We need a compact driverless forklift for picking up, carrying and stacking pallets. The buyers are integrators who build automated packing lines and small warehouses, and they'll put it into their own installations at about 300 trucks a year. It has to take 1,400 kg at a 600 mm load centre, on 800 × 1,200 Euro pallets entered from the short side. Pallets stand on the floor with a hand's width between neighbours, or on conveyors whose frames come right down to the floor. Some have to be set on decks 1.4 m high, and lifting a full pallet that far shouldn't take more than 20 s.

Aisles and doors are tight: at most 2.25 m long including the forks, 1.4 m wide, and 2.3 m high with everything down. Keep it under 2.3 t empty, because some sites have upper floors. Long runs should go at 1.3 m/s or better. Floors are level, dry concrete indoors, and people walk in the same aisles, so it must meet ISO 3691-4. The integrators want hook-on forks to ISO 2328 class 2A, so they can replace them anywhere. Supply is 24 V. It should charge itself at a dock, and one person must be able to swap the battery without a crane.

We're a truck builder, with machining, plate work, welding, paint and assembly under our own roof, and the usual outside firms for castings, forgings, plastics, rubber, gears, hydraulics, batteries and electronics.

## Design

## Getting the load out and home again

The load weighs 1,400 × 9.81 = 13.7 kN. Close-standing pallets and conveyor frames leave no room for legs beside the load, so the forks must work ahead of anything on the floor. The 2.25 m length then decides the layout.

| Option | At the brief's limits | Verdict |
|---|---|---|
| Counterbalance truck | Forks leave 1,050 mm for the truck. With the axle 200 behind the fork face and 2.3 t centred 425 behind it: 9.6 kN m against 11.0 from the load | tips |
| Fixed mast between straddle legs | legs must pass beside every pallet | no room |
| Fixed mast, scissor reach | about 250 mm folded, making some 2,280 long | too long |
| Mast rolling between two legs | load comes home over the wheelbase; 2,029 long | chosen |

The reach is 735 mm. It brings the fork face to x = 1,262 from the steering axis, 3 mm past the legs' noses. At home, the centre of a load that touches the heels is 17 mm behind the load axle. The rails stand 890 apart, leaving an 800 pallet 45 mm on each side.

## Keeping the drive wheel down

At full reach, with the pallet 20 mm off the heels, the load acts 738 mm ahead of the load axle: 13.7 × 0.738 = 10.1 kN m. I estimate 14.3 kN m from the truck, a factor of 1.4, to be proved by weighing.

That is why the rear is thick plate and ten 80 mm steel slabs flank the drive. Each weighs about 23 kg, so it can be slid in by hand. A pressure sensor stops overloads, and a pallet sensor stops lifting if the gap exceeds 20 mm. The relief valve stalls near 1,730 kg, below the roughly 1,975 kg that would tip the truck.

## One steered drive wheel

Steering by two fixed drive wheels would need swivelling wheels under the legs. A 210 mm wheel with 35 trail sweeps 280 mm; even at 1.4 m overall width, each leg has only 255. So one central wheel drives and steers, the load wheels are fixed, and two sprung casters beside it steady the truck.

- **Traction:** the truck and load weigh about 33.6 kN; 2% rolling resistance on a 115 mm radius asks 77 N m. Motor and 22:1 gearbox give 113 rated and 390 peak. At 2,750 rpm that is 1.5 m/s.
- **Brake:** 16 N m × 22 / 0.115 = 3.1 kN, or 0.9 m/s². Stopping from 1.5 m/s takes about 1.3 m plus reaction distance.
- **Steering:** turning on the spot asks about 0.6 × 15.5 kN × 20 mm = 190 N m. The servo gives 250 rated through 50:1 and a 95:19 gear pair. A crossed-roller bearing carries the unit.

## Reach and lift

The carriage's rollers are 463 apart. The load and mast put about 40 kN on the front pair, so 20 kN each against 24 rated. The roller forces total about 60 kN; 2% rolling resistance is 1.2 kN. Two telescopic cylinders, one over each rail, give 5 kN and keep the thrust central.

A two-stage mast keeps the body at 1,350 mm. Chains double the 800 stroke to 1,600. The cylinders therefore lift carriage and load twice over: 2 × (1,400 + 204) × 9.81 plus 1.1 kN for the inner mast = 32.6 kN, against 36 available. At 9.5 l/min, two 45 mm bores rise at 50 mm/s and the forks at 100. Each chain carries 7.9 kN, a factor of 7.4 on its 58 kN strength. Mast rollers see about 16 kN of their 20.

## Plate for 300 trucks a year

With the mast home, each load wheel pushes up 8.7 kN at 696 mm from the front roller: 6.1 kN m. In a 25 × 192 leg web this makes 39 MPa, without help from its shell, against a yield point of 345. Fatigue at the web's welds, loaded anew with every pallet, has to be worked out before release. Cut and welded plate suits this volume, and its weight is useful at the rear.

| Pieces | Material | Process and what it asks |
|---|---|---|
| Side frames, drive deck | S355, 25 mm | laser, drilling; deck also milled for the bearing seat |
| Floor plates, bulkhead | S235, 25 mm | laser, drilling, welding |
| Counterweight slabs | S235, 80 mm | flame cut, drilled |
| Reach and mast rails | S355 channel | sawn, drilled |
| Leg shells | S235, 6 mm | laser, bent to 8 mm inner radius |
| Stub axles, roller stubs | S355 | turned, welded in |
| Load hubs, drive rim | C45 | turned, drilled |
| Ring gear, pinion | 42CrMo4, 16MnCr5 | turned, hobbed; pinion case-hardened |
| Chain sheaves | C45 | turned, treads induction-hardened, R1 groove corners |
| Cable sheave | acetal | turned |
| Fork carriage bars | S355 | milled to ISO 2328 |
| Side panels | DC01, 2 mm | laser, bent |
| Rear cover | ABS, 4 mm | vacuum formed, 4° side draft |
| Display pod | ABS, 2.5 mm | injection moulded, 1° draft |
| Electrical plate | aluminium 6061-T6, 8 mm | laser; also the controllers' heat sink |

Forks, cylinders, rollers, chains, tyres, gearbox, motors, battery, scanners and controllers are bought. Each fork is rated 830 kg at 600 mm, so the pair covers the load.

## People in the aisle

Two corner scanners watch the rear. The frame is cut back at their height so their fields meet over the bumper. No safety scanner looks along the forks, so 1.5 m/s is allowed only body first, with the mast home and forks low. Fork-first travel or raised forks mean 0.3 m/s; a mast that is out means 0.1. Three stop buttons, a bumper edge and fork-tip sensors feed a two-channel safety controller.

At 0.3 m/s the tip sensors still miss anyone beside or between the forks, whom 3.4 t could pin against a wall. Before release the fork side needs safety scanners across the truck's full width; where they can see past a carried pallet, and how the truck still gets safely up to close-standing ones, has to be worked out. The model still lacks these scanners and still has the tip sensors in bored fork blades.

## Hoses that follow the mast

The lift hose and mast cable hang in a loop of 110 mm radius. The hose is about 1,213 mm long; at full reach its ends are 1,028 apart, and the bends use much of the difference. Leads to the steered motor hang in loops that take the ±90° twist. The fork cable runs over its own sheave at the chains' radius, so it pays out with them.

## Assembly and battery change

Weldments are drilled and coated first. Wheels and drive go in next. The mast, bolted to its carriage, rolls in from the front before stops close the rails. Forks, hydraulics, slabs, electrics, post and covers follow.

The battery weighs 95 kg. Once its door and two screws are off, it slides through the far side onto a trolley, still to be designed, and leaves its floating socket behind. Charge contacts sit below the door. Shims above the casters come out as the drive tyre wears.

## Check against the brief

| Target | Verdict |
|---|---|
| 1,400 kg at 600 mm | to be tested; on a level floor, calculation gives 1.4 against tipping |
| Close-standing Euro pallets | met in reach: fork face passes the noses by 3 mm, and a pallet may stand 20 mm off it; missed in the approach, which has to be worked out with the fork-side scanners |
| 1.4 m deck | met: fork tops reach 1,643, a Euro pallet's feet about 1,543 |
| Lift in 20 s | to be tested: 15 s at full speed, but it slows near the top |
| 2.25 × 1.4 × 2.3 m | met: 2,029 × 1,247 × 2,040 over screw heads |
| Under 2.3 t | to be weighed: specification 2,030 kg, from the sum of the assemblies |
| 1.3 m/s | met body first, 1.5; missed fork first, 0.3. Question to the buyer: can every long run be driven body first? |
| ISO 3691-4 | missed: nothing detects people beside or between the forks; to be tested once the fork-side scanners do |
| ISO 2328 class 2A, 24 V | hooks and voltage met; forks from anywhere missed, as each must be bored for its tip sensor. Before release the sensors must find a place off the blades that still looks past the tips under a carried pallet, so that plain forks fit |
| Dock charging, battery swap without a crane | 100 A contacts and sliding battery provided; the dock and the battery trolley aren't in the model yet; docking and one-person swap to be tested |
| 300 a year | processes suit; not costed |

Weak spots that stay open:

- Reached out and laden, the drive wheel keeps only about 3 kN, hence inching on level floors.
- With the load raised, a 10% slope could tip the truck. Tilt tests to ISO 22915 must come before release.
- Below the leg tops, a load may overhang its pallet by less than 45 mm a side. Question to the buyer: does any load overhang more?
- Lowered forks clear the floor by 3 mm and must rise before travel; the controller's travel rules have yet to enforce this.

design.py (build123d, millimetres) builds the pieces and their assembly, and ends with product, the parts list, where each made piece names the folder of its shop programs. Its other words: bodies: what moves as one, the first standing still; joins: how the copies of a body hold; joints: a tree, each at 0 in the pose drawn; stops: copies that meet at the end of a range; couples: gears, screws, belts and cables; followers: pushed along until they touch; rolls: how it runs on the floor; cables: drawn only; order: each copy with the way it comes from, and how far; show: about six seconds of the product at work; along: threaded on before the wire is fixed; carries: the load of its use; yearly: how many are made in a year; spec: the ratings, loads, sizes and flows of such a product; drives: what moves each axis; tools: tool points with their payload; unit: two parts of one bought reducer or screw. Part 1 of 5:

FILE: design.py
"""Driverless compact reach forklift for 1,400 kg. Weldments and panels have their origin on the floor under the steering axis."""
from functools import cache
from math import acos, cos, degrees, pi, radians, sin, tan

from build123d import *


# ---- Axes
WHEELBASE = 1144
STEER_RANGE = 90
REACH = 735  # brings the fork heels past the legs' noses
MAST_STROKE = 800  # the chains double it at the forks
PAYLOAD, LOAD_CENTRE, HEEL_GAP = 1400, 600, 20  # the load sensor refuses more weight, and the pallet sensor a pallet that stands further off the heels
TRAVEL, CREEP, INCHING = 1500, 300, 100  # safe limits in mm/s: body first; forks first or forks raised (ISO 3691-4); mast out

# ---- Plate
HEAVY, MEDIUM, LIGHT = 25, 15, 6
LIGHT_BEND = 8
BRACKET_T = 3
PANEL_T = 2
EDGE_BREAK = 0.4  # on cut edges: chamfered or tumbled where a hand meets them, brushed or dressed by hand where no machine holds the piece

# ---- Body
FRAME_Y = 495  # inner face of the side frames: an 800 pallet has 45 to spare on each side between the rails
FRAME_OUT = FRAME_Y + HEAVY
BODY_TOP, BODY_FRONT = 1350, 233
SHOULDER_X, SLOPE = 69, 27.5  # where the console meets the flat top
SEAM_X, SEAM_Z, LEAN = -96, 260, 2.6  # foot of the seam between rear cover and side panel
FRAME_BACK, FRAME_FRONT = -45, 216
BULKHEAD_X = BODY_FRONT - PANEL_T - HEAVY
GUSSET = [(385, 233), (350, 342)]
CROWN_R = 1500  # the rear of the chassis in plan
WELL_R = 162  # room for the steered drive
SKID_X, SKID_Z = -238, 62
SLOT_X, SLOT_Z = -204, 77
BLOCK_X, BLOCK_Z, BLOCK_FRONT = -233, 117, -75
CAP_X, CAP_Z = -226, 237
DECK_X, DECK_Y = -195, 220
DECK_SCREWS = [(x, s * y) for x, y in ((-135, 120), (-30, 195), (135, 198)) for s in (-1, 1)]
BALLAST_Z, DECK_Z, DECK_TOP = CAP_Z + HEAVY, CAP_Z + 2 * HEAVY, CAP_Z + 3 * HEAVY
RISER_X, RISER_Y, FRAME_WAY_Z = -40, FRAME_Y - 25, 208
RISERS = [(129, -320, 70), *[(RISER_X, s * RISER_Y, 40) for s in (-1, 1)]]  # x, y, d of the hose and cable ways through the floor
WINDOW_AT, WINDOW = (83, 972.5), (198, 445, 8)  # for the filler and the valves on the near side, for the battery on the far side
TOP_SCREWS = [(145, -400), (166, -400)]
HOSE_Y, HOSE_SLOT = -255, (70, 345, 1060)  # width, bottom and top of the bulkhead's slot
FAN_AT, FAN_PITCH = (320, 580), 105
SOUNDER_AT, SOUNDER_PITCH = (330, 410), 84
WEIGHT_PLAN, WEIGHT_T, WEIGHT_SLABS = [(-183, 245), (18, 245), (18, 445), (-158, 445)], 80, 5  # a stack on each side of the drive keeps its wheel loaded at full reach
WEIGHT_STUDS, WEIGHT_STUD = [(x, s * y) for s in (1, -1) for x, y in ((-130, 275), (-50, 415))], (440, 20)  # the stud's length, and how far it is screwed in
EYE_THREAD, EYE_BLOCK, EYE_Y, TOW_Z = 24, (50, 60, 50), 300, 177  # for eye bolts DIN 580 M24: two on top to lift by, two behind to tow and lash by; plugged in service
EYE_X = BULKHEAD_X - EYE_BLOCK[0] / 2

# ---- Legs
LEG_Y = FRAME_OUT + 100
LEG_TOP, LEG_BOTTOM, LEG_BEVEL, LEG_BACK, LEG_NOSE = 233, 41, 53, -146, 1259
RECESS_BACK, RECESS_FRONT, RECESS_TOP = -139, -5, 169
KEEL_Z, KEEL = 35, (60, 341)  # the side frames run deeper under the body
JACK_X, JACK_PAD = 120, (80, 84)  # flush with the keel, under a rib of each leg
RIB_XS, RIB_PLAY = (RECESS_FRONT + 2 * LIGHT, JACK_X), 1  # a rib stands on the shell's lower flange, and has play to its other faces
LEG_PLUG_Y, LEG_PLUG_HOLE = FRAME_OUT + 24, 14
CHANNEL, REACH_CHANNEL = (120, 50, 15), (138, 50, 15)  # depth, flange and wall of mast and reach rails: rolled mast profile, without its root radii
RAIL_X, RAIL_END, RAIL_Z = -70, 1247, LEG_BOTTOM + REACH_CHANNEL[0] / 2
RAIL_Y = FRAME_Y - REACH_CHANNEL[1]
RAIL_COVER, RAIL_COVER_T = (430, 1080), 4
REACH_SWITCHES, SWITCH_GAP = [(300, 315), (380, 315)], 2  # in the bulkhead: both see the carriage's wall when the mast is home
STOP_T, BUFFER, BUFFER_IN = 12, (25, 10), 7
STOP_SCREWS = [(0, s * (REACH_CHANNEL[0] - REACH_CHANNEL[2]) / 2) for s in (-1, 1)]
HOOD_R, HOOD_BOTTOM, HOOD_COVER_T, MOUTH_BLEND = 137, 44, 4, 25
HOOD_POST_R, HOOD_POST_ANGLES = 120, (44, 123, 203)
HOOD_WIDTH = LEG_Y - HOOD_COVER_T - FRAME_OUT
HOOD_POSTS = [(WHEELBASE + HOOD_POST_R * cos(radians(a)), 105 + HOOD_POST_R * sin(radians(a))) for a in HOOD_POST_ANGLES]

# ---- Load wheels, measured outward from the side frame
LOAD_R, HUB_D, HUB_FROM, HUB_TO = 105, 150, 8, 90
WHEEL_BEARING = (45, 85, 19)  # 6209-2RS
WHEEL_SEATS = (10, 51)
WHEEL_NUT_AT = WHEEL_SEATS[1] + WHEEL_BEARING[2]
AXLE_SPIGOT = 50
CAP_D, CAP_T, CAP_SCREW_R = 132, 5, 54
CAP_SCREWS = [(CAP_SCREW_R * cos(radians(a)), CAP_SCREW_R * sin(radians(a))) for a in (0, 120, 240)]

# ---- Casters
CASTER_X, CASTER_Y, CASTER_TOP = 30, 310, 155  # the wheel springs 20 up
CASTER_PLATE, SHIM_T, SHIMS = (110, 110, 10), 2, 4  # a shim comes out for each 2 that the drive tyre wears
CASTER_SEAT = CASTER_TOP + SHIMS * SHIM_T
CASTER_R, CASTER_TRAIL = 55, 35
CASTER_HOLES = [(a * 44, b * 44) for a in (-1, 1) for b in (-1, 1)]

# ---- Bumper and scanners
BUMPER_X, BUMPER_END, BUMPER_T, EDGE_R = -290, -24, 25, 12
BUMPER_Y = LEG_Y - 10 - EDGE_R
BUMPER_SCREWS = [(x, s * y) for x, y in ((-190, 110), (-130, 370), (-60, 565)) for s in (-1, 1)]
SCANNER_X, SCANNER_OUT, SCANNER_BRACKET_W = -72, 62, 114
SCANNER_Y = FRAME_OUT + SCANNER_OUT
SIGHT = 15  # degrees by which each scanner sees in behind the rear corner: their fields meet over the bumper
SCANNER_SCREWS = [(x, 93) for x in (-44, -24)]
SKID_SCREW = (-20, LEG_Y - 10, SKID_Z + MEDIUM / 2)

# ---- Drive unit
DRIVE_R, DRIVE_W, RIM_D = 115, 82, 170
WHEEL_FLANGE_Y, WHEEL_BOLT_R, WHEEL_BOLTS = 20, 45, 5
LAY_Y, SPUR, BEVEL = 82, (17, 65), (12, 69)  # pitch radii in the gearbox: 22 to 1
SLEW_D, SLEW_OD, SLEW_B, SLEW_PITCH = 160, 295, 35, 227.5
SLEW_IN_R, SLEW_OUT_R, SLEW_HOLES, SLEW_SINK = 92, 135, 12, 10.8
SLEW_Z, SLEW_SEAT, DECK_BORE = DECK_TOP - 3, SLEW_OD + 0.06, 242
MODULE, RING_TEETH, PINION_TEETH, BACKLASH = 3, 95, 19, 0.15
GEAR_Z, GEAR_H, GEAR_RELIEF = SLEW_Z + SLEW_B, 27, 2
PINION_Y, PINION_Z, PINION_H, PINION_BORE = MODULE * (RING_TEETH + PINION_TEETH) / 2, GEAR_Z + 1, 29, 22
MOTOR_Z, MOTOR_H, MOTOR_PILOT, MOTOR_FLANGE = GEAR_Z + GEAR_H, 220, 110, (200, 12)
MOTOR_SCREWS = [(88 * cos(radians(a)), 88 * sin(radians(a))) for a in range(45, 360, 90)]
BRAKE_H, BRAKE_FLANGE, ENCODER_H = 48, 9, 22
BRAKE_Z = MOTOR_Z + MOTOR_H + BRAKE_FLANGE
RELEASE_Z, RELEASE_R = 28, 130  # pivot and length of the brake's hand release
BRAKE_SCREWS = [(56 * cos(radians(a)), 56 * sin(radians(a))) for a in (0, 120, 240)]
ENCODER_SCREWS = [(0, -34), (0, 34)]
STEER_PLATE_Z, STEER_PLATE_T, STEER_STOP_R = 378, 10, 125
STEER_POSTS = [(s * x, y) for x, y in ((160, 70), (90, 202)) for s in (-1, 1)]
STEER_SEAT, STEER_SPIGOT_L, STEER_PILOT = 18, 4, 80  # the posts' spigots and the servo's pilot set the gears' centres within 0.15
STEER_SEAT_DEPTH, STEER_PILOT_SEAT = STEER_SPIGOT_L + 1, STEER_PILOT + 0.04
STEER_SCREWS = [(a * 40, PINION_Y + b * 40) for a in (-1, 1) for b in (-1, 1)]
STEER_SWITCHES = [(s * STEER_STOP_R * cos(radians(20)), STEER_STOP_R * sin(radians(20))) for s in (-1, 1)]
CAM_T = 5
STEER_TOP = STEER_PLATE_Z + STEER_PLATE_T
GUARD_R, GUARD_Y, GUARD_TANGENT, LID_T = 154, 213, 30, 2
LID_SCREWS = [(-166, 27), (166, 27), (0, -172)]

# ---- Reach carriage
MAST_ROLLER, REACH_ROLLER = (40, 89.4), (55, 107.4)  # bore and diameter
ROLLER_GAP, STUB_HOLE, STUB_GRIP = 5, 25, 0.03  # the journals are n6
TRUCK_Y = RAIL_Y - ROLLER_GAP - HEAVY  # inner face of its side plates
TRUCK_ROLLERS = (-15, 448)  # the rated load puts 20 kN on each front roller
TRUCK_BOTTOM, TRUCK_TOP, TRUCK_BACK, TRUCK_TAIL_H = 45, 340, -60, 90
TRUCK_OUT, TRUCK_NOSE, TRUCK_NOSE_TOP, WALL_T = TRUCK_Y + HEAVY, 515, LEG_TOP - 3, 35  # the noses end behind the fork face
RAM_Y, RAM_Z, RAM_BACK, RAM_CLOSED = (TRUCK_OUT + FRAME_Y) / 2, 205, -110, 590  # a telescopic cylinder lies over each rail
RAM_D, RAM_BORE, STAGE_D, STAGE_BORE, RAM_ROD, EYE_D, EYE_W = 48, 40, 32, 25, 18, 40, 16
STAGE_STROKE, PISTON_L, STAGE_FOOT, ROD_FOOT = REACH / 2, 30, 44, 54  # the pistons' feet, from the rear eye
RAM_SPACER = (FRAME_Y - TRUCK_OUT - EYE_W) / 2
RAM_POCKET, RAM_KEY_HOLE = EYE_D / 2 + 3, 28
RAM_PORT_PITCH, RAM_PORT_Y = 34, TRUCK_Y - 15  # the ports look inward under the floor's front edge, where a spanner reaches them with the mast run out
RAM_PORTS = [RISERS[0][0] + (k - 0.5) * RAM_PORT_PITCH for k in range(4)]  # two from the pack, two to the other cylinder
MAST_BOLTS = [(s * y, z) for y in (130, 185) for z in (100, 305) for s in (-1, 1)]

# ---- Mast
OUTER_X, INNER_X, MAST_FOOT = 356, 378, 65  # middles of the rails
OUTER_Y = 260  # back of the outer rail
INNER_Y = OUTER_Y - CHANNEL[1] - ROLLER_GAP
MAST_BACK, RAIL_TOP = OUTER_X - CHANNEL[0] / 2, BODY_TOP - HEAVY
FOOT_X = MAST_BACK - HEAVY
WALL_X = FOOT_X - WALL_T
MAST_ROLLERS = (125, 470)
TIE_X, TIE_T, TIE_H, TIE_BEND, TIE_ZS = 259, 10, 95, 16, (885, 1045)
INNER_TIE_H, INNER_TIE_ZS = 120, (MAST_FOOT, 1040)
SKIRT_X, SKIRT_FRONT, SKIRT_Z, SKIRT_Y, SKIRT_BEND = 279, 422, 1252, 325, 20
LIFT_X, LIFT_D, LIFT_SEAT_Z, SEAT_T, LIFT_PORT_Z = 365, 58, 260, 20, 378
LIFT_Y = OUTER_Y + LIFT_D / 2
BAND_Z, BAND_H = 795, 70
BAND_SCREWS = [(MAST_BACK - HEAVY / 2, BAND_Z + dz) for dz in (15, 55)]
BAND_RIB_X, BAND_RIB_D, BAND_RIB_L = 291, 8, 46
GREASE_AT = (332, 1241)  # a screw closes the hole through which the rollers are greased
VALVE_SCREWS = [(MAST_BACK - HEAVY / 2, y) for y in (-290, -274)]
MAST_BOX_Z, MAST_BOX_SCREWS = 1013, [(-12, -24), (12, 24)]
TOP_SWITCH_Z, TOP_SWITCH_IN, TOP_SWITCH_L = 1167, 18, 55  # the upper roller passes it before the top, and the lift slows
CROSS_HOSE_X, TEST_POINT_X, DOWN_HOSE_X, SIGNAL_Y = 277, 290, 308, -225
CABLE_SHEAVE_W = 18
SHEAVE_X, SHEAVE_Z, SHEAVE_R, CHAIN_Y = 348, 1255, 56, 80
SHEAVE_GROOVE, SHEAVE_FLANGE, SKIRT_NOTCH = 23, 5, (200, 50)  # the flanges stay under the chain's pins, and the skirt 10 clear of its plates
SHEAVE_CORNER = 1  # the groove's corners are round, since its tread is hardened
SHEAVE_BEARING = (35, 72, 27)  # 3207-2RS
HANGER_Y, HANGER_T, HANGER_SCREWS = 96, 20, (-22, 22)
CHAIN_PITCH, CHAIN_H, CHAIN_W, CHAIN_LINKS, ANCHOR_EYE = 19.05, 16, 18, 4, 28  # LL1244
ANCHOR_TOP = TIE_ZS[1] + TIE_H
ANCHOR_SHANK, TAKE_UP, OVERRUN = HEAVY + 28, 25, 10
LIFT_WIRE_AT, WIRE_NOTCH = (MAST_BACK - 5, OUTER_Y - CHANNEL[1] / 2), 10
TOP_LEAD_AT = (283, -190)

# ---- Fork carriage: ISO 2328 class 2A
FORK_FACE, FORK_LENGTH, FORK_W, FORK_T, FORK_TOP, SHANK_T = 527, 1200, 100, 40, 43, 45
FORK_Y = 230  # 560 over both forks suits a Euro pallet
BAR_FACE, BAR_T, BAR_H, BAR_Y = FORK_FACE - SHANK_T, 40, 100, 282
CLASS_2_LOW, CLASS_2_H, LIP, LIP_H, FLANK = 76, 407, 16, 13, 20  # a lip's tip, height and flank angle
LIP_ROOT = LIP + LIP_H * tan(radians(FLANK))
BAR_TOP = CLASS_2_LOW + CLASS_2_H
HOOK_W, HOOK_H, HOOK_PLAY, HOOK_BACK, HOOK_TOP, HOOK_SEAT = 80, 12.5, 0.5, 446, 540, 510  # their tips are 382 apart
HEEL_X, HEEL_TOP, HEEL_THROAT = 458, 45, CLASS_2_LOW - 2
LATCH_X, LATCH_D, LATCH_NOTCH, LATCH_PITCH = 468, 15.5, 16, 40  # a fork's sprung pin drops into a notch of the upper lip
LATCH_YS = [s * (FORK_Y - k * LATCH_PITCH) for s in (-1, 1) for k in range(4)]
NOTCH_W, NOTCH_H = 90, 28  # lets a fork's lower hook in
TIP_L, TIP_T, TIP_SCREWS, TIP_CLAMP_X = 30, 25, (-19, 19), 1650
TIP_TAPER, TIP_TAPER_ANGLE, TRIMMER_X = 4, 15, 10  # a screw closes the hole over the sensor's trimmer
TIP_X, BLADE_Z = FORK_FACE + FORK_LENGTH - TIP_L, FORK_TOP - FORK_T / 2
BLADE_EDGE, SENSOR_BORE = 5, 12.2  # the bore runs along the blade's neutral axis, and the tip sensor's plug passes it
ROLLER_PLATE_Y = INNER_Y - CHANNEL[1] - ROLLER_GAP - HEAVY
CHAIN_BAR_TOP = 225
BACKREST_T, BACKREST_TOP, BACKREST_FOOT, BACKREST_Y = 50, 622, 235, 330
BACKREST_PLAY = 1.5  # at each end of the upper bar, for the flame cut's scatter; the cheeks carry the backrest
CHEEK_T = 12
CAMERA, PALLET_SENSOR = (100, 36, 18), (34, 52, 42)  # screw pitch, height, and height of the eye; the sensor hangs in the notch and looks at the pallet's deck
FORK_BOX_SCREWS = [(425, -40), (425, 40)]

# ---- Covers
COVER_DEPTH, COVER_WALL, COVER_DRAFT, COVER_CROWN, COVER_CORNER, COVER_EDGE = 131, 4, 4, 2800, 55, 14
COVER_Y, COVER_PLAY = FRAME_OUT + PANEL_T, 0.3  # the play lets the cover grow under the console
BROW_H, BROW = 872, 19.5  # foot and lean of the facet that carries the stop button
SCOOP = [(0, 12), (14, 28), (14, 86), (0, 102)]  # depth and height of the hand scoop
COVER_SCREWS = [(s * 170, 70) for s in (-1, 1)]
REAR_STOP_H = 45
PANEL_NOTCH, PANEL_FLANGE_Y, PANEL_BEND = (187, 830, 1185), FRAME_Y - 37, 10
EARTH_Z, PANEL_VENT = 613, (127, 1140)
PANEL_SCREWS = [(s * (FRAME_Y - 25), z) for s in (-1, 1) for z in (420, EARTH_Z, 1215, 1310)]
SIDE_PLATE_T, SIDE_PLATE_TOP = 10, 590
SIDE_SCREWS = [(x, z) for x in (-18, 179) for z in (254, 569)]
STOP_AT, LAMP_AT, BUTTON_HOLE = (114, 1250), (182, 1306), 22.3
STRIP_X, STRIP_SCREWS, ANTENNA_AT = 193, [(205, 850), (205, 1139)], (201, 928)
CHARGE_AT, CHARGE_PITCH = (70, 660), 150  # far side
DOOR, DOOR_SCREWS = (-26, PANEL_NOTCH[0], 723, 1220), [(x, z) for x in (0, 165) for z in (735, 1209)]  # far side
CONSOLE_T, CONSOLE_L = 4, 212
CONSOLE_SCREWS = [(u, s * (FRAME_Y + HEAVY / 2)) for u in (-25, -95) for s in (-1, 1)]
CONSOLE_BAR_T, CONSOLE_BAR_SCREWS = 10, [(-185, s * 200) for s in (-1, 1)]
KEY_AT, BUTTONS_AT = (-110, -60), [(-62, 170), (-62, 230)]
POD_Y, POD_W, POD_FROM, POD_TO, POD_H, POD_TOE, POD_WALL = -260, 170, -85, 44, 11, 132, 2.5
DISPLAY_U, DISPLAY = -22, (82, 124, 7)
POD_SCREWS = [(u, POD_Y + s * 74) for u in (-70, -20) for s in (-1, 1)]

# ---- Post and head
POST, POST_X, POST_TOP = (100, 150, 4, 8), 122, 1868  # depth, width, wall, corner
DUCT = (40, 80, 3, 6)
DUCT_X = POST_X + (POST[0] + DUCT[0]) / 2
POST_FOOT_Y, POST_FOOT_FRONT = 120, 187
POST_BOLTS = [(x, s * 98) for x in (94, 165) for s in (-1, 1)]
POST_SCREWS, POST_PLUG = [(95, 1794), (95, 1652), (95, 1463), (127, 1530), (114, 1453), (140, 1453)], (127, 1453)
HEAD_X, HEAD_Y, HEAD_TOP, HEAD_KNEE = 142, 120, 1990, 1912
HEAD_L, HEAD_TOP_L, HEAD_BEND = 200, 170, 18
TRAY_T = 5
HEAD_FLOOR = POST_TOP + TRAY_T
HEAD_POSTS = [(HEAD_X + a * 62, b * 82) for a in (-1, 1) for b in (-1, 1)]
SLOT_PITCH, SLOT_TILT, LIGHT_Z = 36.5, 68, 1921
LIGHT_SCREWS = [HEAD_X - 8 + k * SLOT_PITCH for k in (-1, 0, 1)]
LENS, LIGHT_SPACER, BOARD_T = (104, 54, 5), 8, 1.6
LIGHT_BOARD_UP, LIGHT_PLUG = 18, (18, 11)  # middle of lens and board above their screws
LIDAR_TOP, LIDAR_D = 2040, 78
LIDAR_SCREWS = [(HEAD_X + a * 22, b * 56) for a in (-1, 1) for b in (-1, 1)]
SPOT_AT, SPOT_TILT, SPOT_SCREWS = (-18, 1810), 33, [(58, -22), (58, 22)]
SPOT_LEAD, SPOT_LEAD_HOLE = (61, 45), 11

# ---- Battery, power pack and electrics
BATTERY, BATTERY_X, BATTERY_END, SHELF_T = (190, 600, 420), WINDOW_AT[0], 435, 10  # it slides out through the far side onto a changing trolley
BATTERY_Y, BATTERY_Z = BATTERY_END - BATTERY[1] / 2, WINDOW_AT[1] - WINDOW[1] / 2 + SHELF_T
BATTERY_PLAY, GUIDE_W = 1, 12
BATTERY_SCREWS = [(BATTERY_X + s * 73, BATTERY_END + 17) for s in (-1, 1)]
SHELF_END = BATTERY_END - BATTERY[1] - BATTERY_PLAY - GUIDE_W - 4
SOCKET_X, SOCKET_Z, SOCKET, SOCKET_FLANGE = 20, 955, (42, 102, 52), (64, 140, 6)  # the battery plugs itself in at its inner end, so no lead lies in its way
SOCKET_SCREWS = [(SOCKET_X + a * 22, SOCKET_Z + b * 62) for a in (-1, 1) for b in (-1, 1)]
BATTERY_PLUG, CORES_Y = (29, 83, 34), SHELF_END - 30
POLE_D, CORE_D, POLE_GAP = 12, 16, 22
MINUS_Z, PLUS_Z = POLES_Z = [SOCKET_Z + s * POLE_GAP / 2 for s in (-1, 1)]
ISOLATOR_Z, ISOLATOR_D, HANDLE_Z = 1100, 50, 885
ISOLATOR_STEM = (12, 20)
CLAMP_L, CLAMP_SCREWS = 400, [(BATTERY_Y + s * 150, BATTERY_Z + BATTERY[2] + 28) for s in (-1, 1)]
PACK_X, PACK_Y, PACK_Z, PACK_BLOCK = 113, -367, 965, (130, 140, 70)
LIFT_PORT_X, REACH_PORT_X, REACH_PORTS = 63, 30, [PACK_Y + s * 20 for s in (-1, 1)]
COILS, COIL_Z = {name: PACK_Y + 34 * (k - 1.5) for k, name in enumerate(("lift", "lowering", "reach out", "reach in"))}, PACK_Z + 18
OUTLET_X, LOAD_SENSOR_X, OUTLET_Y, LOAD_SENSOR_H = 185, 100, -286, 55  # on the manifold's lift outlet
ELBOW_THREAD, ELBOW_SHANK, ELBOW_LEG = 18, 34, 24  # ISO 8434-1, 12L
PACK_PLATE_T, MOUNT_H = 8, 20
PACK_MOUNT_Z, PACK_MOUNT_PITCH = 922, (100, 666)
PACK_MOUNTS = [(PACK_Y + a * PACK_MOUNT_PITCH[0] / 2, PACK_MOUNT_Z + b * PACK_MOUNT_PITCH[1] / 2) for a in (-1, 1) for b in (-1, 1)]
GLAND_PLATE_Z = 1140  # high enough that hose and cable keep 65 of slack at full reach
GLAND_TOP = GLAND_PLATE_Z + SHELF_T
PACK_SCREWS = [(PACK_Y + s * 35, PACK_Z) for s in (-1, 1)]
WIRE_AT, WIRE_SCREWS = (-130, 330), [(165, -170), (165, -90)]
PLATE_T = 8  # it is the controllers' heat sink
PLATE_X, PLATE_Z, PLATE_TOP = FRAME_BACK - PLATE_T, 745, 1200
PLATE_SCREWS = [(s * (FRAME_Y + HEAVY / 2), z) for s in (-1, 1) for z in (770, 970, 1175)]
GROMMETS, GROMMET_HOLE = [(-272, 945), (-367, 1165), (CORES_Y, SOCKET_Z)], 50
MODULES = {  # y, z, width, height, depth
    "Pump controller": (-340, 825, 130, 120, 55), "Traction controller": (-120, 825, 190, 120, 60), "Steering driver": (80, 825, 110, 120, 40),
    "Contactor": (230, 825, 80, 70, 60), "Main fuse": (335, 825, 56, 110, 36), "Control fuse": (425, 825, 56, 110, 36), "Navigation controller": (-310, 1070, 210, 120, 50),
    "Ethernet switch": (-145, 1070, 80, 100, 30), "Safety controller": (-20, 1070, 130, 100, 55), "Safety relay": (80, 1070, 56, 100, 55), "Converter": (360, 1060, 110, 90, 35),
    "Mast terminal": (-460, 1070, 70, 100, 30)}
MODULE_EAR = 7
IO_AT, IO_BOARD, IO_STANDOFF, IO_TERMINAL_V = (205, 1065), (180, 100), 10, 42
IO_TERMINALS = {  # along the board, and at its upper or lower edge
    "supply": (-60, 1), "far lamp": (-40, 1), "far light": (-20, 1), "spot": (0, 1), "near light": (20, 1), "near lamp": (40, 1), "relay feed": (58, 1), "bus": (72, 1),
    "sounder": (-50, -1), "fan": (-30, -1), "brake": (-10, -1), "brake rail": (2, -1), "reach in": (15, -1), "reach out": (30, -1), "lowering": (45, -1), "lift": (60, -1), "valve rail": (73, -1)}
IO_HOLES = [(a * 85, b * 45) for a in (-1, 1) for b in (-1, 1)]

# ---- Standard parts
PITCH = {3: 0.5, 4: 0.7, 5: 0.8, 6: 1, 8: 1.25, 10: 1.5, 12: 1.75, 16: 2, 24: 3}
CLEAR = {3: 3.4, 4: 4.5, 5: 5.5, 6: 6.6, 8: 9, 10: 11, 12: 13.5, 16: 17.5}
CAP_HEAD = {3: (5.5, 2.5), 4: (7, 3), 5: (8.5, 4), 6: (10, 5), 8: (13, 6), 10: (16, 8), 12: (18, 10), 16: (24, 14)}  # across, key
BUTTON_HEAD = {3: (5.7, 2), 4: (7.6, 2.5), 5: (9.5, 3), 6: (10.5, 4), 8: (14, 5)}
FLAT_HEAD = {5: (11.2, 3), 6: (13.44, 4), 8: (17.92, 5), 10: (22.4, 6), 12: (26.88, 8), 16: (33.6, 10)}
NUT = {5: (8, 4.7), 12: (18, 10.8), 16: (24, 14.8)}
END_WASHER_T, COVER_WASHER_T = 5, 1.6
SWITCH_NUT = (17, 4)
TYRE_GRIP, BEARING_GRIP = 0.2, 0.02  # interference on the diameter

X, Y, Z = Vector(1, 0, 0), Vector(0, 1, 0), Vector(0, 0, 1)
UP, DOWN = (Align.CENTER, Align.CENTER, Align.MIN), (Align.CENTER, Align.CENTER, Align.MAX)
SIDES = (-1, 1)
COVER = Pos(SEAM_X, 0, SEAM_Z) * Rot(0, LEAN, 0)
CONSOLE = Pos(SHOULDER_X, 0, BODY_TOP) * Rot(0, -SLOPE, 0)
SEAM_L = ((BODY_TOP - SEAM_Z) * cos(radians(SLOPE)) - (SHOULDER_X - SEAM_X) * sin(radians(SLOPE))) / cos(radians(SLOPE + LEAN))
BROW_FACE = Pos(-COVER_DEPTH, 0, BROW_H) * Rot(0, BROW - 90, 0)


def seam(z):
    return SEAM_X + (z - SEAM_Z) * tan(radians(LEAN))


def slope(x):
    return BODY_TOP - (SHOULDER_X - x) * tan(radians(SLOPE))


def sight(y):
    """The x ahead of which all must stay at the scanners' height."""
    return SCANNER_X - (SCANNER_Y - y) * tan(radians(SIGHT))


def polar(r, angle):
    return r * cos(radians(angle)), r * sin(radians(angle))


def ring(r, count, start=0):
    return [polar(r, start + 360 * k / count) for k in range(count)]


def side(y):
    return Plane.XZ.offset(-y)


def front(x):
    return Plane.YZ.offset(x)


def level(z):
    return Plane.XY.offset(z)


def seat(point, out, along=None):
    """A place on a face: z points out of it, x along it."""
    return Plane(origin=point, x_dir=along, z_dir=out).location


def on(place, *point):
    return (place * Pos(*point)).position


def mirrored(half):
    """An outline from its half at positive first coordinate."""
    return half + [(-p[0], *p[1:]) for p in half[::-1]]


def across(half):
    """An outline from its half at positive second coordinate."""
    return half + [(p[0], -p[1], *p[2:]) for p in half[::-1]]


def outline(plane, corners):
    """A sketch through corners; a third number rounds that corner, or chamfers it if negative."""
    with BuildSketch(plane) as shape:
        Polygon(*[c[:2] for c in corners], align=None)
        for x, y, size in [c for c in corners if len(c) > 2]:
            corner = shape.vertices().sort_by_distance((x, y, 0))[0]
            fillet(corner, size) if size > 0 else chamfer(corner, -size)
    return shape.sketch


def strip(plane, path, t, r):
    """The section of a sheet that lies to the left of path, bent to the inner radius r."""
    points = [Vector(p) for p in path]
    lefts = [Z.cross(b - a).normalized() for a, b in zip(points, points[1:])]
    near, far = [path[0]], [tuple(points[0] + lefts[0] * t)[:2]]
    for p, a, b in zip(points[1:], lefts, lefts[1:]):
        outer, mitre = a.cross(b).Z > 0, p + (a + b) * (t / (1 + a.dot(b)))
        near.append((p.X, p.Y, r + t * outer))
        far.append((mitre.X, mitre.Y, r + t * (not outer)))
    return outline(plane, near + [path[-1], tuple(points[-1] + lefts[-1] * t)[:2]] + far[::-1])


def drill(points, out, d, depth, sink=0):
    """Plain holes into the face that looks toward out; sink is the diameter of a countersink."""
    with Locations(*[seat(p, out) for p in points]):
        Cylinder(d / 2, depth, align=DOWN, mode=Mode.SUBTRACT)
        if sink:
            Cone(0, sink / 2, sink / 2, align=DOWN, mode=Mode.SUBTRACT)


def countersink(points, out, d, depth):
    drill(points, out, CLEAR[d], depth, FLAT_HEAD[d][0])


def blind(points, out, d, depth):
    """Drilled holes that end in the drill's point."""
    drill(points, out, d, depth)
    with Locations(*[seat(Vector(p) - out * depth, out) for p in points]):
        Cone(0, d / 2, 0.3 * d, align=DOWN, mode=Mode.SUBTRACT)


def tap(points, out, d, depth):
    """Blind threads: the core hole goes three pitches deeper."""
    drill(points, out, d, depth)
    blind(points, out, round(d - PITCH[d] + 0.01, 1), depth + 3 * PITCH[d])


def block(x0, x1, y0, y1, z0, z1, mode=Mode.ADD):
    with Locations(((x0 + x1) / 2, (y0 + y1) / 2, (z0 + z1) / 2)):
        Box(abs(x1 - x0), abs(y1 - y0), abs(z1 - z0), mode=mode)


def rod(point, out, d, length, mode=Mode.ADD):
    with Locations(seat(point, out)):
        Cylinder(d / 2, length, align=UP, mode=mode)


# ======== Chassis: one weldment

def make_side_frame():
    """Body side and leg web in one plate."""
    y, ramp = HEAVY / 2, LEG_BOTTOM - KEEL_Z
    with BuildPart() as frame:
        extrude(outline(side(-y), [
            (RECESS_BACK, BLOCK_Z), (sight(FRAME_OUT), BLOCK_Z), (sight(FRAME_OUT), SLOT_Z), (RECESS_FRONT, SLOT_Z), (RECESS_FRONT, LEG_BOTTOM),
            (KEEL[0], LEG_BOTTOM), (KEEL[0] + ramp, KEEL_Z), (KEEL[1] - ramp, KEEL_Z), (KEEL[1], LEG_BOTTOM), (WHEELBASE, LEG_BOTTOM), (WHEELBASE, LEG_TOP), (*GUSSET[0], 10),
            (*GUSSET[1], 5), (FRAME_FRONT, GUSSET[1][1], 12), (FRAME_FRONT, BODY_TOP), (SHOULDER_X, BODY_TOP), (FRAME_BACK, slope(FRAME_BACK)),
            (FRAME_BACK, PLATE_Z - 20), (SEAM_X + 6, BALLAST_Z), (SEAM_X + 6, LEG_TOP), (RECESS_BACK, LEG_TOP)]), HEAVY, dir=Y)
        extrude(hood_outline(side(-y), LEG_BOTTOM), HEAVY, dir=Y)
        for (x, z), d in (((WHEELBASE, LOAD_R), AXLE_SPIGOT + 0.4), (STOP_AT, 56), (LAMP_AT, 36), (CHARGE_AT, 44), ((RISER_X, FRAME_WAY_Z), 34), (ANTENNA_AT, 7)):
            drill([(x, y, z)], Y, d, HEAVY)
        with BuildSketch(side(y)):
            with Locations(WINDOW_AT):
                RectangleRounded(*WINDOW)
        extrude(amount=HEAVY, mode=Mode.SUBTRACT)
        drill([(x, y, z) for x, z in SIDE_SCREWS], Y, 10, HEAVY)
        drill([(x, y, z) for x, z in SCANNER_SCREWS + DOOR_SCREWS + [(CHARGE_AT[0] + s * CHARGE_PITCH / 2, CHARGE_AT[1]) for s in SIDES]], Y, 6, HEAVY)
        drill([(x, y, z) for x, z in STRIP_SCREWS], Y, 5, HEAVY)
        tap([(FRAME_BACK, 0, z) for _, z in PLATE_SCREWS[:3]], -X, 6, 14)
        tap([on(CONSOLE, u, 0, 0) for u, _ in CONSOLE_SCREWS[::2]], Plane(CONSOLE).z_dir, 6, 15)
    return frame.part


def hood_outline(plane, bottom):
    with BuildSketch(plane) as nose:
        with Locations((WHEELBASE, LOAD_R)):
            Circle(HOOD_R)
        with Locations((LEG_NOSE, bottom)):
            Rectangle(2 * HOOD_R, 2 * HOOD_R, align=(Align.MAX, Align.MIN), mode=Mode.INTERSECT)
    return nose.sketch


def layer(z, back, half):
    """A plate of the rear: crowned behind, with the well for the drive."""
    with BuildSketch(level(z)) as plan:
        Polygon(*across([(back - 10, half[0][1]), *half]), align=None)
        with Locations((back + CROWN_R, 0)):
            Circle(CROWN_R, mode=Mode.INTERSECT)
        Circle(WELL_R, mode=Mode.SUBTRACT)
    return plan.sketch


def floor_ways(top):
    for x, y, d in RISERS:
        drill([(x, y, top)], Z, d, HEAVY)
    for x, y, d in RISERS[1:]:  # open to the edge, where the side frames close them
        block(x - d / 2, x + d / 2, y, 2 * y, top - HEAVY, top, Mode.SUBTRACT)


def make_skid_plate():
    with BuildPart() as plate:
        extrude(layer(SKID_Z, SKID_X, [(RECESS_FRONT, LEG_Y - 10), (RECESS_FRONT, FRAME_Y), (BLOCK_FRONT, FRAME_Y)]), MEDIUM, dir=Z)
        drill([(x, y, SLOT_Z) for x, y in BUMPER_SCREWS], Z, 10, MEDIUM)
        for s in SIDES:
            tap([(SKID_SCREW[0], s * SKID_SCREW[1], SKID_SCREW[2])], Y * s, 5, 12)
    return plate.part


def make_slot_plate():
    """Set back so that the corner scanners see along the rear."""
    with BuildPart() as plate:
        extrude(layer(SLOT_Z, SLOT_X, [*[(sight(y), y) for y in (WELL_R / 2, FRAME_Y)], (BLOCK_FRONT, FRAME_Y)]), BLOCK_Z - SLOT_Z, dir=Z)
    return plate.part


def tow_point(s):
    """On the crown of the rear block, and the way out of it."""
    out = Vector(-(CROWN_R ** 2 - EYE_Y ** 2) ** 0.5, s * EYE_Y) / CROWN_R
    return Vector(BLOCK_X + CROWN_R, 0, TOW_Z) + out * CROWN_R, out


def make_rear_block():
    with BuildPart() as weight:
        extrude(layer(BLOCK_Z, BLOCK_X, [(BLOCK_FRONT, FRAME_Y)]), CAP_Z - BLOCK_Z, dir=Z)
        for s in SIDES:
            block(RAM_BACK - RAM_POCKET, 0, s * TRUCK_OUT, s * FRAME_Y, BLOCK_Z, CAP_Z, Mode.SUBTRACT)  # for the reach cylinder's eye
            point, out = tow_point(s)
            tap([point], out, EYE_THREAD, 40)
    return weight.part


def make_cylinder_lug():
    """Bridges the rear block's pocket; the reach cylinder's eye lies on it."""
    with BuildPart() as lug:
        Box(2 * RAM_POCKET, FRAME_Y - TRUCK_OUT, HEAVY, align=DOWN)
        chamfer(lug.edges().filter_by(Axis.Z), 4)  # clears the pocket's corner
        drill([(0, 0, 0)], Z, 16, HEAVY)
    return lug.part


def make_floor_plate():
    with BuildPart() as plate:
        extrude(layer(CAP_Z, CAP_X, [(BULKHEAD_X + HEAVY, FRAME_Y)]), HEAVY, dir=Z)
        floor_ways(BALLAST_Z)
        for s in SIDES:  # the pivot screws go in from above
            drill([(RAM_BACK, s * RAM_Y, BALLAST_Z)], Z, RAM_KEY_HOLE, HEAVY)
            block(RAM_BACK - RAM_KEY_HOLE / 2, RAM_BACK + RAM_KEY_HOLE / 2, s * RAM_Y, s * FRAME_Y, CAP_Z, BALLAST_Z, Mode.SUBTRACT)
    return plate.part


def make_deck_bearer():
    """Lifts the deck clear of the gearbox's spur stage."""
    with BuildPart() as plate:
        extrude(layer(BALLAST_Z, DECK_X + 8, [(BULKHEAD_X, FRAME_Y)]), HEAVY, dir=Z)
        floor_ways(DECK_Z)
        for s in SIDES:
            block(DECK_X, RAM_BACK + RAM_KEY_HOLE / 2, s * (RAM_Y - RAM_KEY_HOLE / 2), s * FRAME_Y, BALLAST_Z, DECK_Z, Mode.SUBTRACT)
        drill([(x, y, DECK_Z) for x, y in DECK_SCREWS], Z, 12, HEAVY)
        drill([(x, y, DECK_Z) for x, y in WEIGHT_STUDS], Z, 16, HEAVY)
    return plate.part


def make_counterweight():
    """One slab, light enough to be slid in by hand."""
    with BuildPart() as slab:
        extrude(outline(level(-WEIGHT_T / 2), [(x, y, 12) for x, y in WEIGHT_PLAN]), WEIGHT_T, dir=Z)
        drill([(x, y, WEIGHT_T / 2) for x, y in WEIGHT_STUDS if y > 0], Z, CLEAR[16], WEIGHT_T)
    return slab.part


def make_drive_deck():
    with BuildPart() as deck:
        extrude(outline(level(DECK_Z), across([(DECK_X, DECK_Y, 15), (BULKHEAD_X - 8, DECK_Y, 15)])), HEAVY, dir=Z)
        drill([(0, 0, DECK_TOP)], Z, DECK_BORE, HEAVY)
        drill([(0, 0, DECK_TOP)], Z, SLEW_SEAT, DECK_TOP - SLEW_Z)
        drill([(x, y, DECK_TOP) for x, y in ring(SLEW_OUT_R, SLEW_HOLES) + STEER_POSTS], Z, 10, HEAVY)
        drill([(x, y, DECK_TOP) for x, y in STEER_POSTS], Z, STEER_SEAT, STEER_SEAT_DEPTH)
        drill([(x, y, DECK_TOP) for x, y in WIRE_SCREWS], Z, 6, HEAVY)
        drill([(x, y, DECK_TOP) for x, y in DECK_SCREWS], Z, CLEAR[12], HEAVY)
    return deck.part


def make_bulkhead():
    face, (slot, low, high) = BULKHEAD_X + HEAVY, HOSE_SLOT
    with BuildPart() as wall:
        block(BULKHEAD_X, face, -FRAME_Y, FRAME_Y, BALLAST_Z, BODY_TOP - MEDIUM)
        with BuildSketch(front(BULKHEAD_X)):
            with Locations((HOSE_Y + 8, (low + high) / 2)):
                RectangleRounded(slot, high - low, 20)
            with Locations(FAN_AT):
                Circle(56)
        extrude(amount=HEAVY, mode=Mode.SUBTRACT)
        drill([(face, *WIRE_AT)], X, 14, HEAVY)
        drill([(face, y, z) for y, z in REACH_SWITCHES], X, 12, HEAVY)  # M12 x 1
        drill([(face, y, z) for y, z in PANEL_SCREWS], X, 6, HEAVY)
        tap([(BULKHEAD_X, y, z) for y, z in PACK_MOUNTS + CLAMP_SCREWS], -X, 8, 15)
        tap([(BULKHEAD_X, y, z) for y, z in fan_screws() + sounder_screws()], -X, 4, 12)
    return wall.part


def fan_screws():
    return [(FAN_AT[0] + a * FAN_PITCH / 2, FAN_AT[1] + b * FAN_PITCH / 2) for a in SIDES for b in SIDES]


def sounder_screws():
    return [(SOUNDER_AT[0] + s * SOUNDER_PITCH / 2, SOUNDER_AT[1]) for s in SIDES]


def make_top_plate():
    with BuildPart() as plate:
        block(SHOULDER_X, BULKHEAD_X + HEAVY, -FRAME_Y, FRAME_Y, BODY_TOP - MEDIUM, BODY_TOP)
        with BuildSketch(level(BODY_TOP)):
            with Locations((DUCT_X - 3, 0)):
                RectangleRounded(26, 66, 8)  # cables from the duct
            with Locations(*[(EYE_X, s * EYE_Y) for s in SIDES]):
                Rectangle(EYE_BLOCK[0] + 0.4, EYE_BLOCK[1] + 0.4)
        extrude(amount=-MEDIUM, mode=Mode.SUBTRACT)
        drill([(x, y, BODY_TOP) for x, y in POST_BOLTS], Z, 10, MEDIUM)
        tap([(x, y, BODY_TOP) for x, y in TOP_SCREWS], Z, 4, 10)
    return plate.part


def make_lifting_block():
    """Stands flush in the top plate, against the bulkhead and nearly over the centre of mass."""
    with BuildPart() as boss:
        Box(*EYE_BLOCK, align=DOWN)
        drill([(0, 0, 0)], Z, EYE_THREAD, EYE_BLOCK[2])
    return boss.part


def make_console_bar():
    with BuildPart() as bar:
        extrude(outline(level(-COVER_WALL - COVER_PLAY), across([(-205, FRAME_Y - 105, 20), (-122, FRAME_Y), (-72, FRAME_Y), (-160, FRAME_Y - 120, 20)])), CONSOLE_BAR_T, dir=-Z)
        drill([(u, y, -COVER_WALL - COVER_PLAY) for u, y in CONSOLE_BAR_SCREWS], Z, 6, CONSOLE_BAR_T)
    return bar.part


def make_battery_shelf():
    """Its tongue lies on the sill of the far side frame."""
    edge, tongue = BATTERY[0] / 2 + BATTERY_PLAY + GUIDE_W + 4, WINDOW[0] / 2 - WINDOW[2]
    with BuildPart() as shelf:
        block(BATTERY_X - edge, BULKHEAD_X, SHELF_END, FRAME_Y, BATTERY_Z - SHELF_T, BATTERY_Z)
        block(BATTERY_X - tongue, BATTERY_X + tongue, FRAME_Y, FRAME_OUT, BATTERY_Z - SHELF_T, BATTERY_Z)
        drill([(x, y, BATTERY_Z) for x, y in BATTERY_SCREWS], Z, 8, SHELF_T)
    return shelf.part


def make_battery_guide():
    """Leads the battery in on both sides, and stops it."""
    inner, end, mouth = BATTERY[0] / 2 + BATTERY_PLAY, BATTERY_Y - BATTERY[1] / 2 - BATTERY_PLAY, FRAME_Y - 15
    half = [(inner + GUIDE_W, end - GUIDE_W, 5), (inner + GUIDE_W, mouth), (inner + GUIDE_W / 2, mouth), (inner, mouth - 30), (inner, end)]
    with BuildPart() as guide:
        extrude(outline(level(BATTERY_Z), [(BATTERY_X + x, *rest) for x, *rest in mirrored(half)]), SHELF_T, dir=Z)
    return guide.part


def make_socket_plate():
    """Closes the battery's bay at its inner end."""
    back, low, high = SOCKET_X - SOCKET_FLANGE[0] / 2 - 8, BATTERY_Z - SHELF_T, SOCKET_Z + SOCKET_FLANGE[1] / 2 + 10
    with BuildPart() as plate:
        extrude(outline(side(SHELF_END), [(back, low), (BULKHEAD_X, low), (BULKHEAD_X, high), (back, high, 10)]), SHELF_T, dir=-Y)
        with BuildSketch(side(SHELF_END)):
            with Locations((SOCKET_X, SOCKET_Z)):
                RectangleRounded(SOCKET[0] + 2, SOCKET[1] + 2, 3)
        extrude(amount=SHELF_T, mode=Mode.SUBTRACT)
        drill([(x, SHELF_END, z) for x, z in SOCKET_SCREWS], Y, 5, SHELF_T)
    return plate.part


def make_cover_bracket():
    face = COVER * Pos(SCOOP[1][0] + COVER_WALL - COVER_DEPTH, 0, 0)
    top, screw = on(face, 0, 0, SCOOP[2][1] - 6), on(face, 0, 0, COVER_SCREWS[0][1])
    heel = top.X - (top.Z - DECK_TOP) * tan(radians(LEAN))
    with BuildPart() as bracket:
        extrude(strip(side(-20), [(top.X, top.Z), (heel, DECK_TOP), (heel + 55, DECK_TOP)], LIGHT, LIGHT), 40, dir=Y)
        drill([screw], -Plane(COVER).x_dir, 6, LIGHT)
    return bracket.part


def make_caster_plate():
    with BuildPart() as plate:
        extrude(outline(level(-MEDIUM / 2), across([(BLOCK_FRONT, 90), (CASTER_X + 65, 62, 15)])), MEDIUM, dir=Z)
        drill([(CASTER_X + x, y, MEDIUM / 2) for x, y in CASTER_HOLES], Z, 8, MEDIUM)
    return plate.part


def channel(length, size=CHANNEL):
    """A rail along z: its back on y = 0, its flanges toward minus y."""
    depth, flange, wall = size
    block(-depth / 2, depth / 2, -flange, 0, 0, length)
    block(wall - depth / 2, depth / 2 - wall, -flange, -wall, 0, length, Mode.SUBTRACT)


def make_reach_rail():
    length = RAIL_END - RAIL_X
    with BuildPart() as rail:
        channel(length, REACH_CHANNEL)
        tap([(z, -REACH_CHANNEL[1] / 2, length) for _, z in STOP_SCREWS], Z, 8, 17)
    return rail.part

def make_rail_cover():
    """Open toward the carriage, whose screw reaches in to the cylinder."""
    with BuildPart() as cover:
        block(*RAIL_COVER, -REACH_CHANNEL[1] / 2, REACH_CHANNEL[1] / 2, LEG_TOP - RAIL_COVER_T, LEG_TOP)
    return cover.part


def make_leg_shell(s):
    knee, crest = LEG_TOP - LEG_BEVEL, LEG_Y - LEG_BEVEL
    bevel = Plane(origin=(0, crest, LEG_TOP), x_dir=X, z_dir=(0, 1, 1))  # its y runs down the bevel
    bend = (LIGHT + LIGHT_BEND) * tan(radians(22.5))
    low = LEG_BEVEL * 2 ** 0.5 - bend
    nose = [WHEELBASE - (HOOD_R ** 2 - (z - LOAD_R) ** 2) ** 0.5 for z in (LEG_TOP - 8.5, knee + 19, knee - bend, LEG_BOTTOM + LIGHT + LIGHT_BEND)]
    with BuildPart() as shell:
        extrude(strip(front(LEG_BACK), [(FRAME_OUT, LEG_BOTTOM), (LEG_Y, LEG_BOTTOM), (LEG_Y, knee), (crest, LEG_TOP), (FRAME_OUT, LEG_TOP)], LIGHT, LIGHT_BEND), nose[0] - LEG_BACK, dir=X)
        for face in ([(nose[0], bend), (nose[1] - 1, LEG_BEVEL * 0.68), (nose[2], low), (nose[2], low + 16), (WHEELBASE, low + 16), (WHEELBASE, bend)],
                     [(LEG_BACK, bend), (LEG_BACK + 14, low), (LEG_BACK + 14, low + 16), (LEG_BACK, low + 16)]):
            extrude(outline(bevel, face), 2 * LIGHT, dir=-bevel.z_dir, mode=Mode.SUBTRACT)
        with BuildSketch(side(LEG_Y)):
            with Locations((WHEELBASE, LOAD_R)):
                Circle(HOOD_R)
            Polygon((nose[3], 0), (WHEELBASE, 0), (WHEELBASE, knee - bend), (nose[2], knee - bend), (nose[3], LEG_BOTTOM + LIGHT + LIGHT_BEND), align=None)
            Polygon((LEG_BACK, 0), (BUMPER_END + 2, 0), (BUMPER_END + 2, SKID_Z - 1), (RECESS_FRONT, SKID_Z - 1), (RECESS_FRONT, RECESS_TOP), (LEG_BACK + 20, RECESS_TOP),
                    (LEG_BACK + 14, knee - bend), (LEG_BACK, knee - bend), align=None)
            with Locations((0, knee - bend)):
                Rectangle(4 * WHEELBASE, LEG_TOP, align=(Align.CENTER, Align.MAX), mode=Mode.INTERSECT)
        extrude(amount=LEG_Y - FRAME_OUT, mode=Mode.SUBTRACT)
        drill([(SCANNER_X, LEG_PLUG_Y, LEG_TOP)], Z, LEG_PLUG_HOLE, LIGHT)
        if s < 0:
            mirror(about=Plane.XZ, mode=Mode.REPLACE)
    return shell.part


def make_leg_plug():
    r = LEG_PLUG_HOLE / 2
    with BuildPart() as plug:
        revolve(outline(Plane.XZ, [(0, -LIGHT - 2), (r, -LIGHT - 2), (r + 1, -LIGHT), (r, -LIGHT), (r, 0), (10.5, 0), (10.5, 3, 1), (0, 3)]), Axis.Z)
    return plug.part


def make_leg_rib():
    """One closes the leg in front of the scanner, one stands over the jack pad."""
    inset = LIGHT + RIB_PLAY
    y, top, mitre = LEG_Y - inset, LEG_TOP - inset, inset * tan(radians(22.5))
    with BuildPart() as rib:
        extrude(outline(front(-LIGHT / 2), [(FRAME_OUT, LEG_BOTTOM + LIGHT), (y, LEG_BOTTOM + LIGHT, 10), (y, LEG_TOP - LEG_BEVEL - mitre, 10), (LEG_Y - LEG_BEVEL - mitre, top, 10), (FRAME_OUT, top)]), LIGHT, dir=X)
        drill([(LIGHT / 2, FRAME_OUT + 20, LEG_BOTTOM + 26)], X, 8.5, LIGHT)  # vent
    return rib.part


def make_jack_pad():
    with BuildPart() as pad:
        Box(*JACK_PAD, LEG_BOTTOM - KEEL_Z, align=UP)
    return pad.part


def make_wheel_hood():
    """A rolled strip with a flat nose, about the wheel's axis."""
    start, turn, nose = 180 + degrees(acos((1 - ((LOAD_R - HOOD_BOTTOM) / HOOD_R) ** 2) ** 0.5)), 42, LEG_NOSE - WHEELBASE
    x, z = polar(HOOD_R, turn)
    with BuildPart() as hood:
        with BuildSketch(side(-HOOD_WIDTH / 2)) as roll:
            Circle(HOOD_R)
            Circle(HOOD_R - LIGHT, mode=Mode.SUBTRACT)
            Polygon((0, 0), polar(200, start), (0, -300), (300, 0), polar(200, turn), align=None, mode=Mode.SUBTRACT)
        extrude(roll.sketch, HOOD_WIDTH, dir=Y)
        extrude(strip(side(-HOOD_WIDTH / 2), [(nose, HOOD_BOTTOM - LOAD_R), (nose, z - (nose - x) / tan(radians(turn))), (x, z)], LIGHT, LIGHT_BEND), HOOD_WIDTH, dir=Y)
    return hood.part


def make_tapped_post(length):
    with BuildPart() as post:
        Cylinder(7, length, align=UP)
        chamfer(post.edges().filter_by(GeomType.CIRCLE), 0.5)
        tap([(0, 0, length)], Z, 6, 12)
    return post.part


def make_hood_post():
    return make_tapped_post(HOOD_WIDTH)


def make_stub_axle():
    r, spigot, thread = WHEEL_BEARING[0] / 2, AXLE_SPIGOT / 2, WHEEL_NUT_AT - 1
    with BuildPart() as axle:
        revolve(outline(Plane.XZ, [(0, 1 - HEAVY), (spigot, 1 - HEAVY, -1), (spigot, 0), (31, 0), (31, 6, -0.5), (28, 6), (28, WHEEL_SEATS[0]), (r, WHEEL_SEATS[0]),
                                   (r, thread + 16, -1), (0, thread + 16)]), Axis.Z)  # M45 x 1.5 at its end
    return axle.part


# ======== Load wheels

def make_load_hub():
    seat_r, width = (WHEEL_BEARING[1] - BEARING_GRIP) / 2, WHEEL_BEARING[2]
    with BuildPart() as hub:
        revolve(outline(Plane.XZ, [(seat_r, HUB_FROM, -1), (HUB_D / 2, HUB_FROM, -1), (HUB_D / 2, HUB_TO, -1), (seat_r, HUB_TO, -1), (seat_r, WHEEL_SEATS[1]),
                                   (seat_r - 3.5, WHEEL_SEATS[1]), (seat_r - 3.5, WHEEL_SEATS[0] + width), (seat_r, WHEEL_SEATS[0] + width)]), Axis.Z)
        tap([(x, y, HUB_TO) for x, y in CAP_SCREWS], Z, 5, 10)
    return hub.part


def make_tyre(r, bore, width, sipes=0):
    """Polyurethane on a steel band, pressed on."""
    with BuildPart() as tyre:
        revolve(outline(Plane.XZ, [(bore / 2, -width / 2), (r, -width / 2, 6), (r, width / 2, 6), (bore / 2, width / 2)]), Axis.Z)
        if sipes:
            with PolarLocations(r, sipes, 180 / sipes):
                Box(4, 3, width, mode=Mode.SUBTRACT)
    return tyre.part


def make_bearing_ring(size, outer):
    bore, across_, width = size
    race = (bore + across_) / 4
    with BuildPart() as part:
        if outer:
            revolve(outline(Plane.XZ, [(race - 3.9, 0.5), (race + 6, 0.5), (race + 6, 0), (across_ / 2, 0, -1), (across_ / 2, width, -1), (race + 6, width), (race + 6, width - 0.5), (race - 3.9, width - 0.5)]), Axis.Z)
        else:
            revolve(outline(Plane.XZ, [(bore / 2, 0, -1), (race - 4, 0), (race - 4, width), (bore / 2, width, -1)]), Axis.Z)
    return part.part


def make_sleeve(bore, across_, length):
    with BuildPart() as sleeve:
        revolve(outline(Plane.XZ, [(bore / 2, 0), (across_ / 2, 0, -0.5), (across_ / 2, length, -0.5), (bore / 2, length)]), Axis.Z)
    return sleeve.part


def make_wheel_spacer():
    return make_sleeve(WHEEL_BEARING[0] + 0.4, 55, WHEEL_SEATS[1] - WHEEL_SEATS[0] - WHEEL_BEARING[2])


def make_wheel_nut():
    with BuildPart() as nut:
        revolve(outline(Plane.XZ, [(22.5, 0), (28, 0), (32.5, 3), (32.5, 10), (22.5, 10)]), Axis.Z)
        with PolarLocations(32.5, 4):
            Box(5, 6, 20, mode=Mode.SUBTRACT)
    return nut.part


def make_wheel_cap():
    with BuildPart() as cap:
        Cylinder(CAP_D / 2, CAP_T, align=UP)
        countersink([(x, y, CAP_T) for x, y in CAP_SCREWS], Z, 5, CAP_T)
    return cap.part


def make_hood_cover():
    mouth, r = [(-62, -20), (-90, -54), (-82, -70), (78, -70), (101, -32), (64, -6)], CAP_D / 2 + 5
    with BuildPart() as cover:
        extrude(hood_outline(side(-HOOD_COVER_T / 2), HOOD_BOTTOM), HOOD_COVER_T, dir=Y)
        with BuildSketch(side(-HOOD_COVER_T / 2) * Pos(WHEELBASE, LOAD_R)) as opening:
            Circle(r)
            Polygon(*mouth, align=None)
            fillet([v for v in opening.vertices() if abs(Vector(v).length - r) < 0.01 and -r / 2 < v.Y < -1], MOUTH_BLEND)
        extrude(opening.sketch, HOOD_COVER_T, dir=Y, mode=Mode.SUBTRACT)
        drill([(x, HOOD_COVER_T / 2, z) for x, z in HOOD_POSTS], Y, CLEAR[6], HOOD_COVER_T)
    return cover.part


# ======== Casters, about the swivel axis on the floor

def make_caster_top():
    with BuildPart() as top:
        with BuildSketch(level(CASTER_TOP)):
            RectangleRounded(*CASTER_PLATE)
        extrude(amount=-6)
        rod((0, 0, CASTER_TOP - 6), -Z, 78, 9)
        rod((0, 0, CASTER_TOP - 6), -Z, 24, 17)
        drill([(x, y, CASTER_TOP) for x, y in CASTER_HOLES], Z, CLEAR[8], 6)
    return top.part


def make_caster_shim():
    with BuildPart() as shim:
        with BuildSketch():
            RectangleRounded(*CASTER_PLATE)
        extrude(amount=SHIM_T)
        drill([(x, y, SHIM_T) for x, y in CASTER_HOLES], Z, CLEAR[8], SHIM_T)
    return shim.part


def make_caster_fork():
    crown = CASTER_TOP - 15.2
    with BuildPart() as fork:
        extrude(outline(side(-28), [(38, crown), (-40, crown), (-CASTER_TRAIL - 16, CASTER_R - 14, 12), (-CASTER_TRAIL + 20, CASTER_R - 14, 12), (38, 85)]), 56, dir=Y)
        block(-100, 50, -22, 22, 0, crown - 9, Mode.SUBTRACT)
        rod((31, 0, 84), Z, 14, crown - 88)  # the polyurethane spring
        rod((-CASTER_TRAIL, -28, CASTER_R), Y, 15, 56)
        drill([(0, 0, crown)], Z, 24.2, 8.2)
    return fork.part


def make_caster_core():
    return make_sleeve(15.2, 66, 43)


# ======== Bumper and corner scanners

def bumper_path():
    with BuildSketch(level(SKID_Z - BUMPER_T / 2)) as plan:
        with Locations((BUMPER_END, 0)):
            Rectangle(CROWN_R, 2 * BUMPER_Y, align=(Align.MAX, Align.CENTER))
        with Locations((BUMPER_X + CROWN_R, 0)):
            Circle(CROWN_R, mode=Mode.INTERSECT)
        fillet(plan.vertices().group_by(Axis.X)[0], 70)
    return plan.sketch


def make_bumper_plate():
    with BuildPart() as plate:
        extrude(bumper_path(), BUMPER_T / 2, both=True)
        drill([(0, 0, SKID_Z)], Z, 2 * WELL_R, BUMPER_T)
        block(BLOCK_FRONT, 0, -FRAME_OUT - 5, FRAME_OUT + 5, 0, SKID_Z, Mode.SUBTRACT)
        countersink([(x, y, SKID_Z - BUMPER_T) for x, y in BUMPER_SCREWS], -Z, 10, BUMPER_T)
    return plate.part


def make_safety_edge():
    path = Wire(bumper_path().edges().sort_by(Axis.X)[:-1])
    with BuildPart() as edge:
        with BuildSketch(front(BUMPER_END)):
            with Locations((BUMPER_Y, SKID_Z - BUMPER_T / 2)):
                Circle(EDGE_R)
                Rectangle(2 * EDGE_R, BUMPER_T, align=(Align.MIN, Align.CENTER), mode=Mode.INTERSECT)
        sweep(path=path)
    return edge.part


def make_scanner_bracket(s):
    """About the scanner's axis; its wall is cut away where the scanner looks along the rear."""
    wall, guard = -SCANNER_OUT, LEG_Y - 4 - FRAME_OUT - SCANNER_OUT
    with BuildPart() as bracket:
        extrude(strip(front(-SCANNER_BRACKET_W / 2), [(guard, BLOCK_Z), (guard, RECESS_TOP - 1), (wall, RECESS_TOP - 1), (wall, SLOT_Z + 4)], BRACKET_T, BRACKET_T), SCANNER_BRACKET_W, dir=X)
        with BuildSketch(side(guard)):
            with Locations((0, 136)):
                RectangleRounded(40, 24, 3)
        extrude(amount=BRACKET_T, mode=Mode.SUBTRACT)
        block(-SCANNER_BRACKET_W, sight(FRAME_OUT + BRACKET_T) - SCANNER_X, wall, wall + BRACKET_T, SLOT_Z, BLOCK_Z, Mode.SUBTRACT)
        drill([(x - SCANNER_X, wall + BRACKET_T, z) for x, z in SCANNER_SCREWS], Y, CLEAR[6], BRACKET_T)
        drill([(k * 18, 0, RECESS_TOP - 1) for k in SIDES], Z, CLEAR[4], BRACKET_T)
        drill([(0, -12, RECESS_TOP - 1)], Z, 14, BRACKET_T)
        if s < 0:
            mirror(about=Plane.XZ, mode=Mode.REPLACE)
    return bracket.part


def make_scanner_body():
    top = RECESS_TOP - 1 - BRACKET_T
    with BuildPart() as body:
        with BuildSketch(level(top)):
            RectangleRounded(52, 52, 9)
        extrude(amount=BLOCK_Z - top)
        rod((0, 0, BLOCK_Z), -Z, 58, 12)
        with Locations((0, 0, top)), GridLocations(5, 52, 7, 2):
            Box(2.5, 6, 22, align=DOWN, mode=Mode.SUBTRACT)  # cooling fins
        drill([(s * 18, 0, top) for s in SIDES], Z, 4, 8)
    return body.part


def make_scanner_window():
    with BuildPart() as window:
        rod((0, 0, BLOCK_Z - 12), -Z, 38, 25)
        fillet(window.edges().sort_by(Axis.Z)[0], 3)
    return window.part
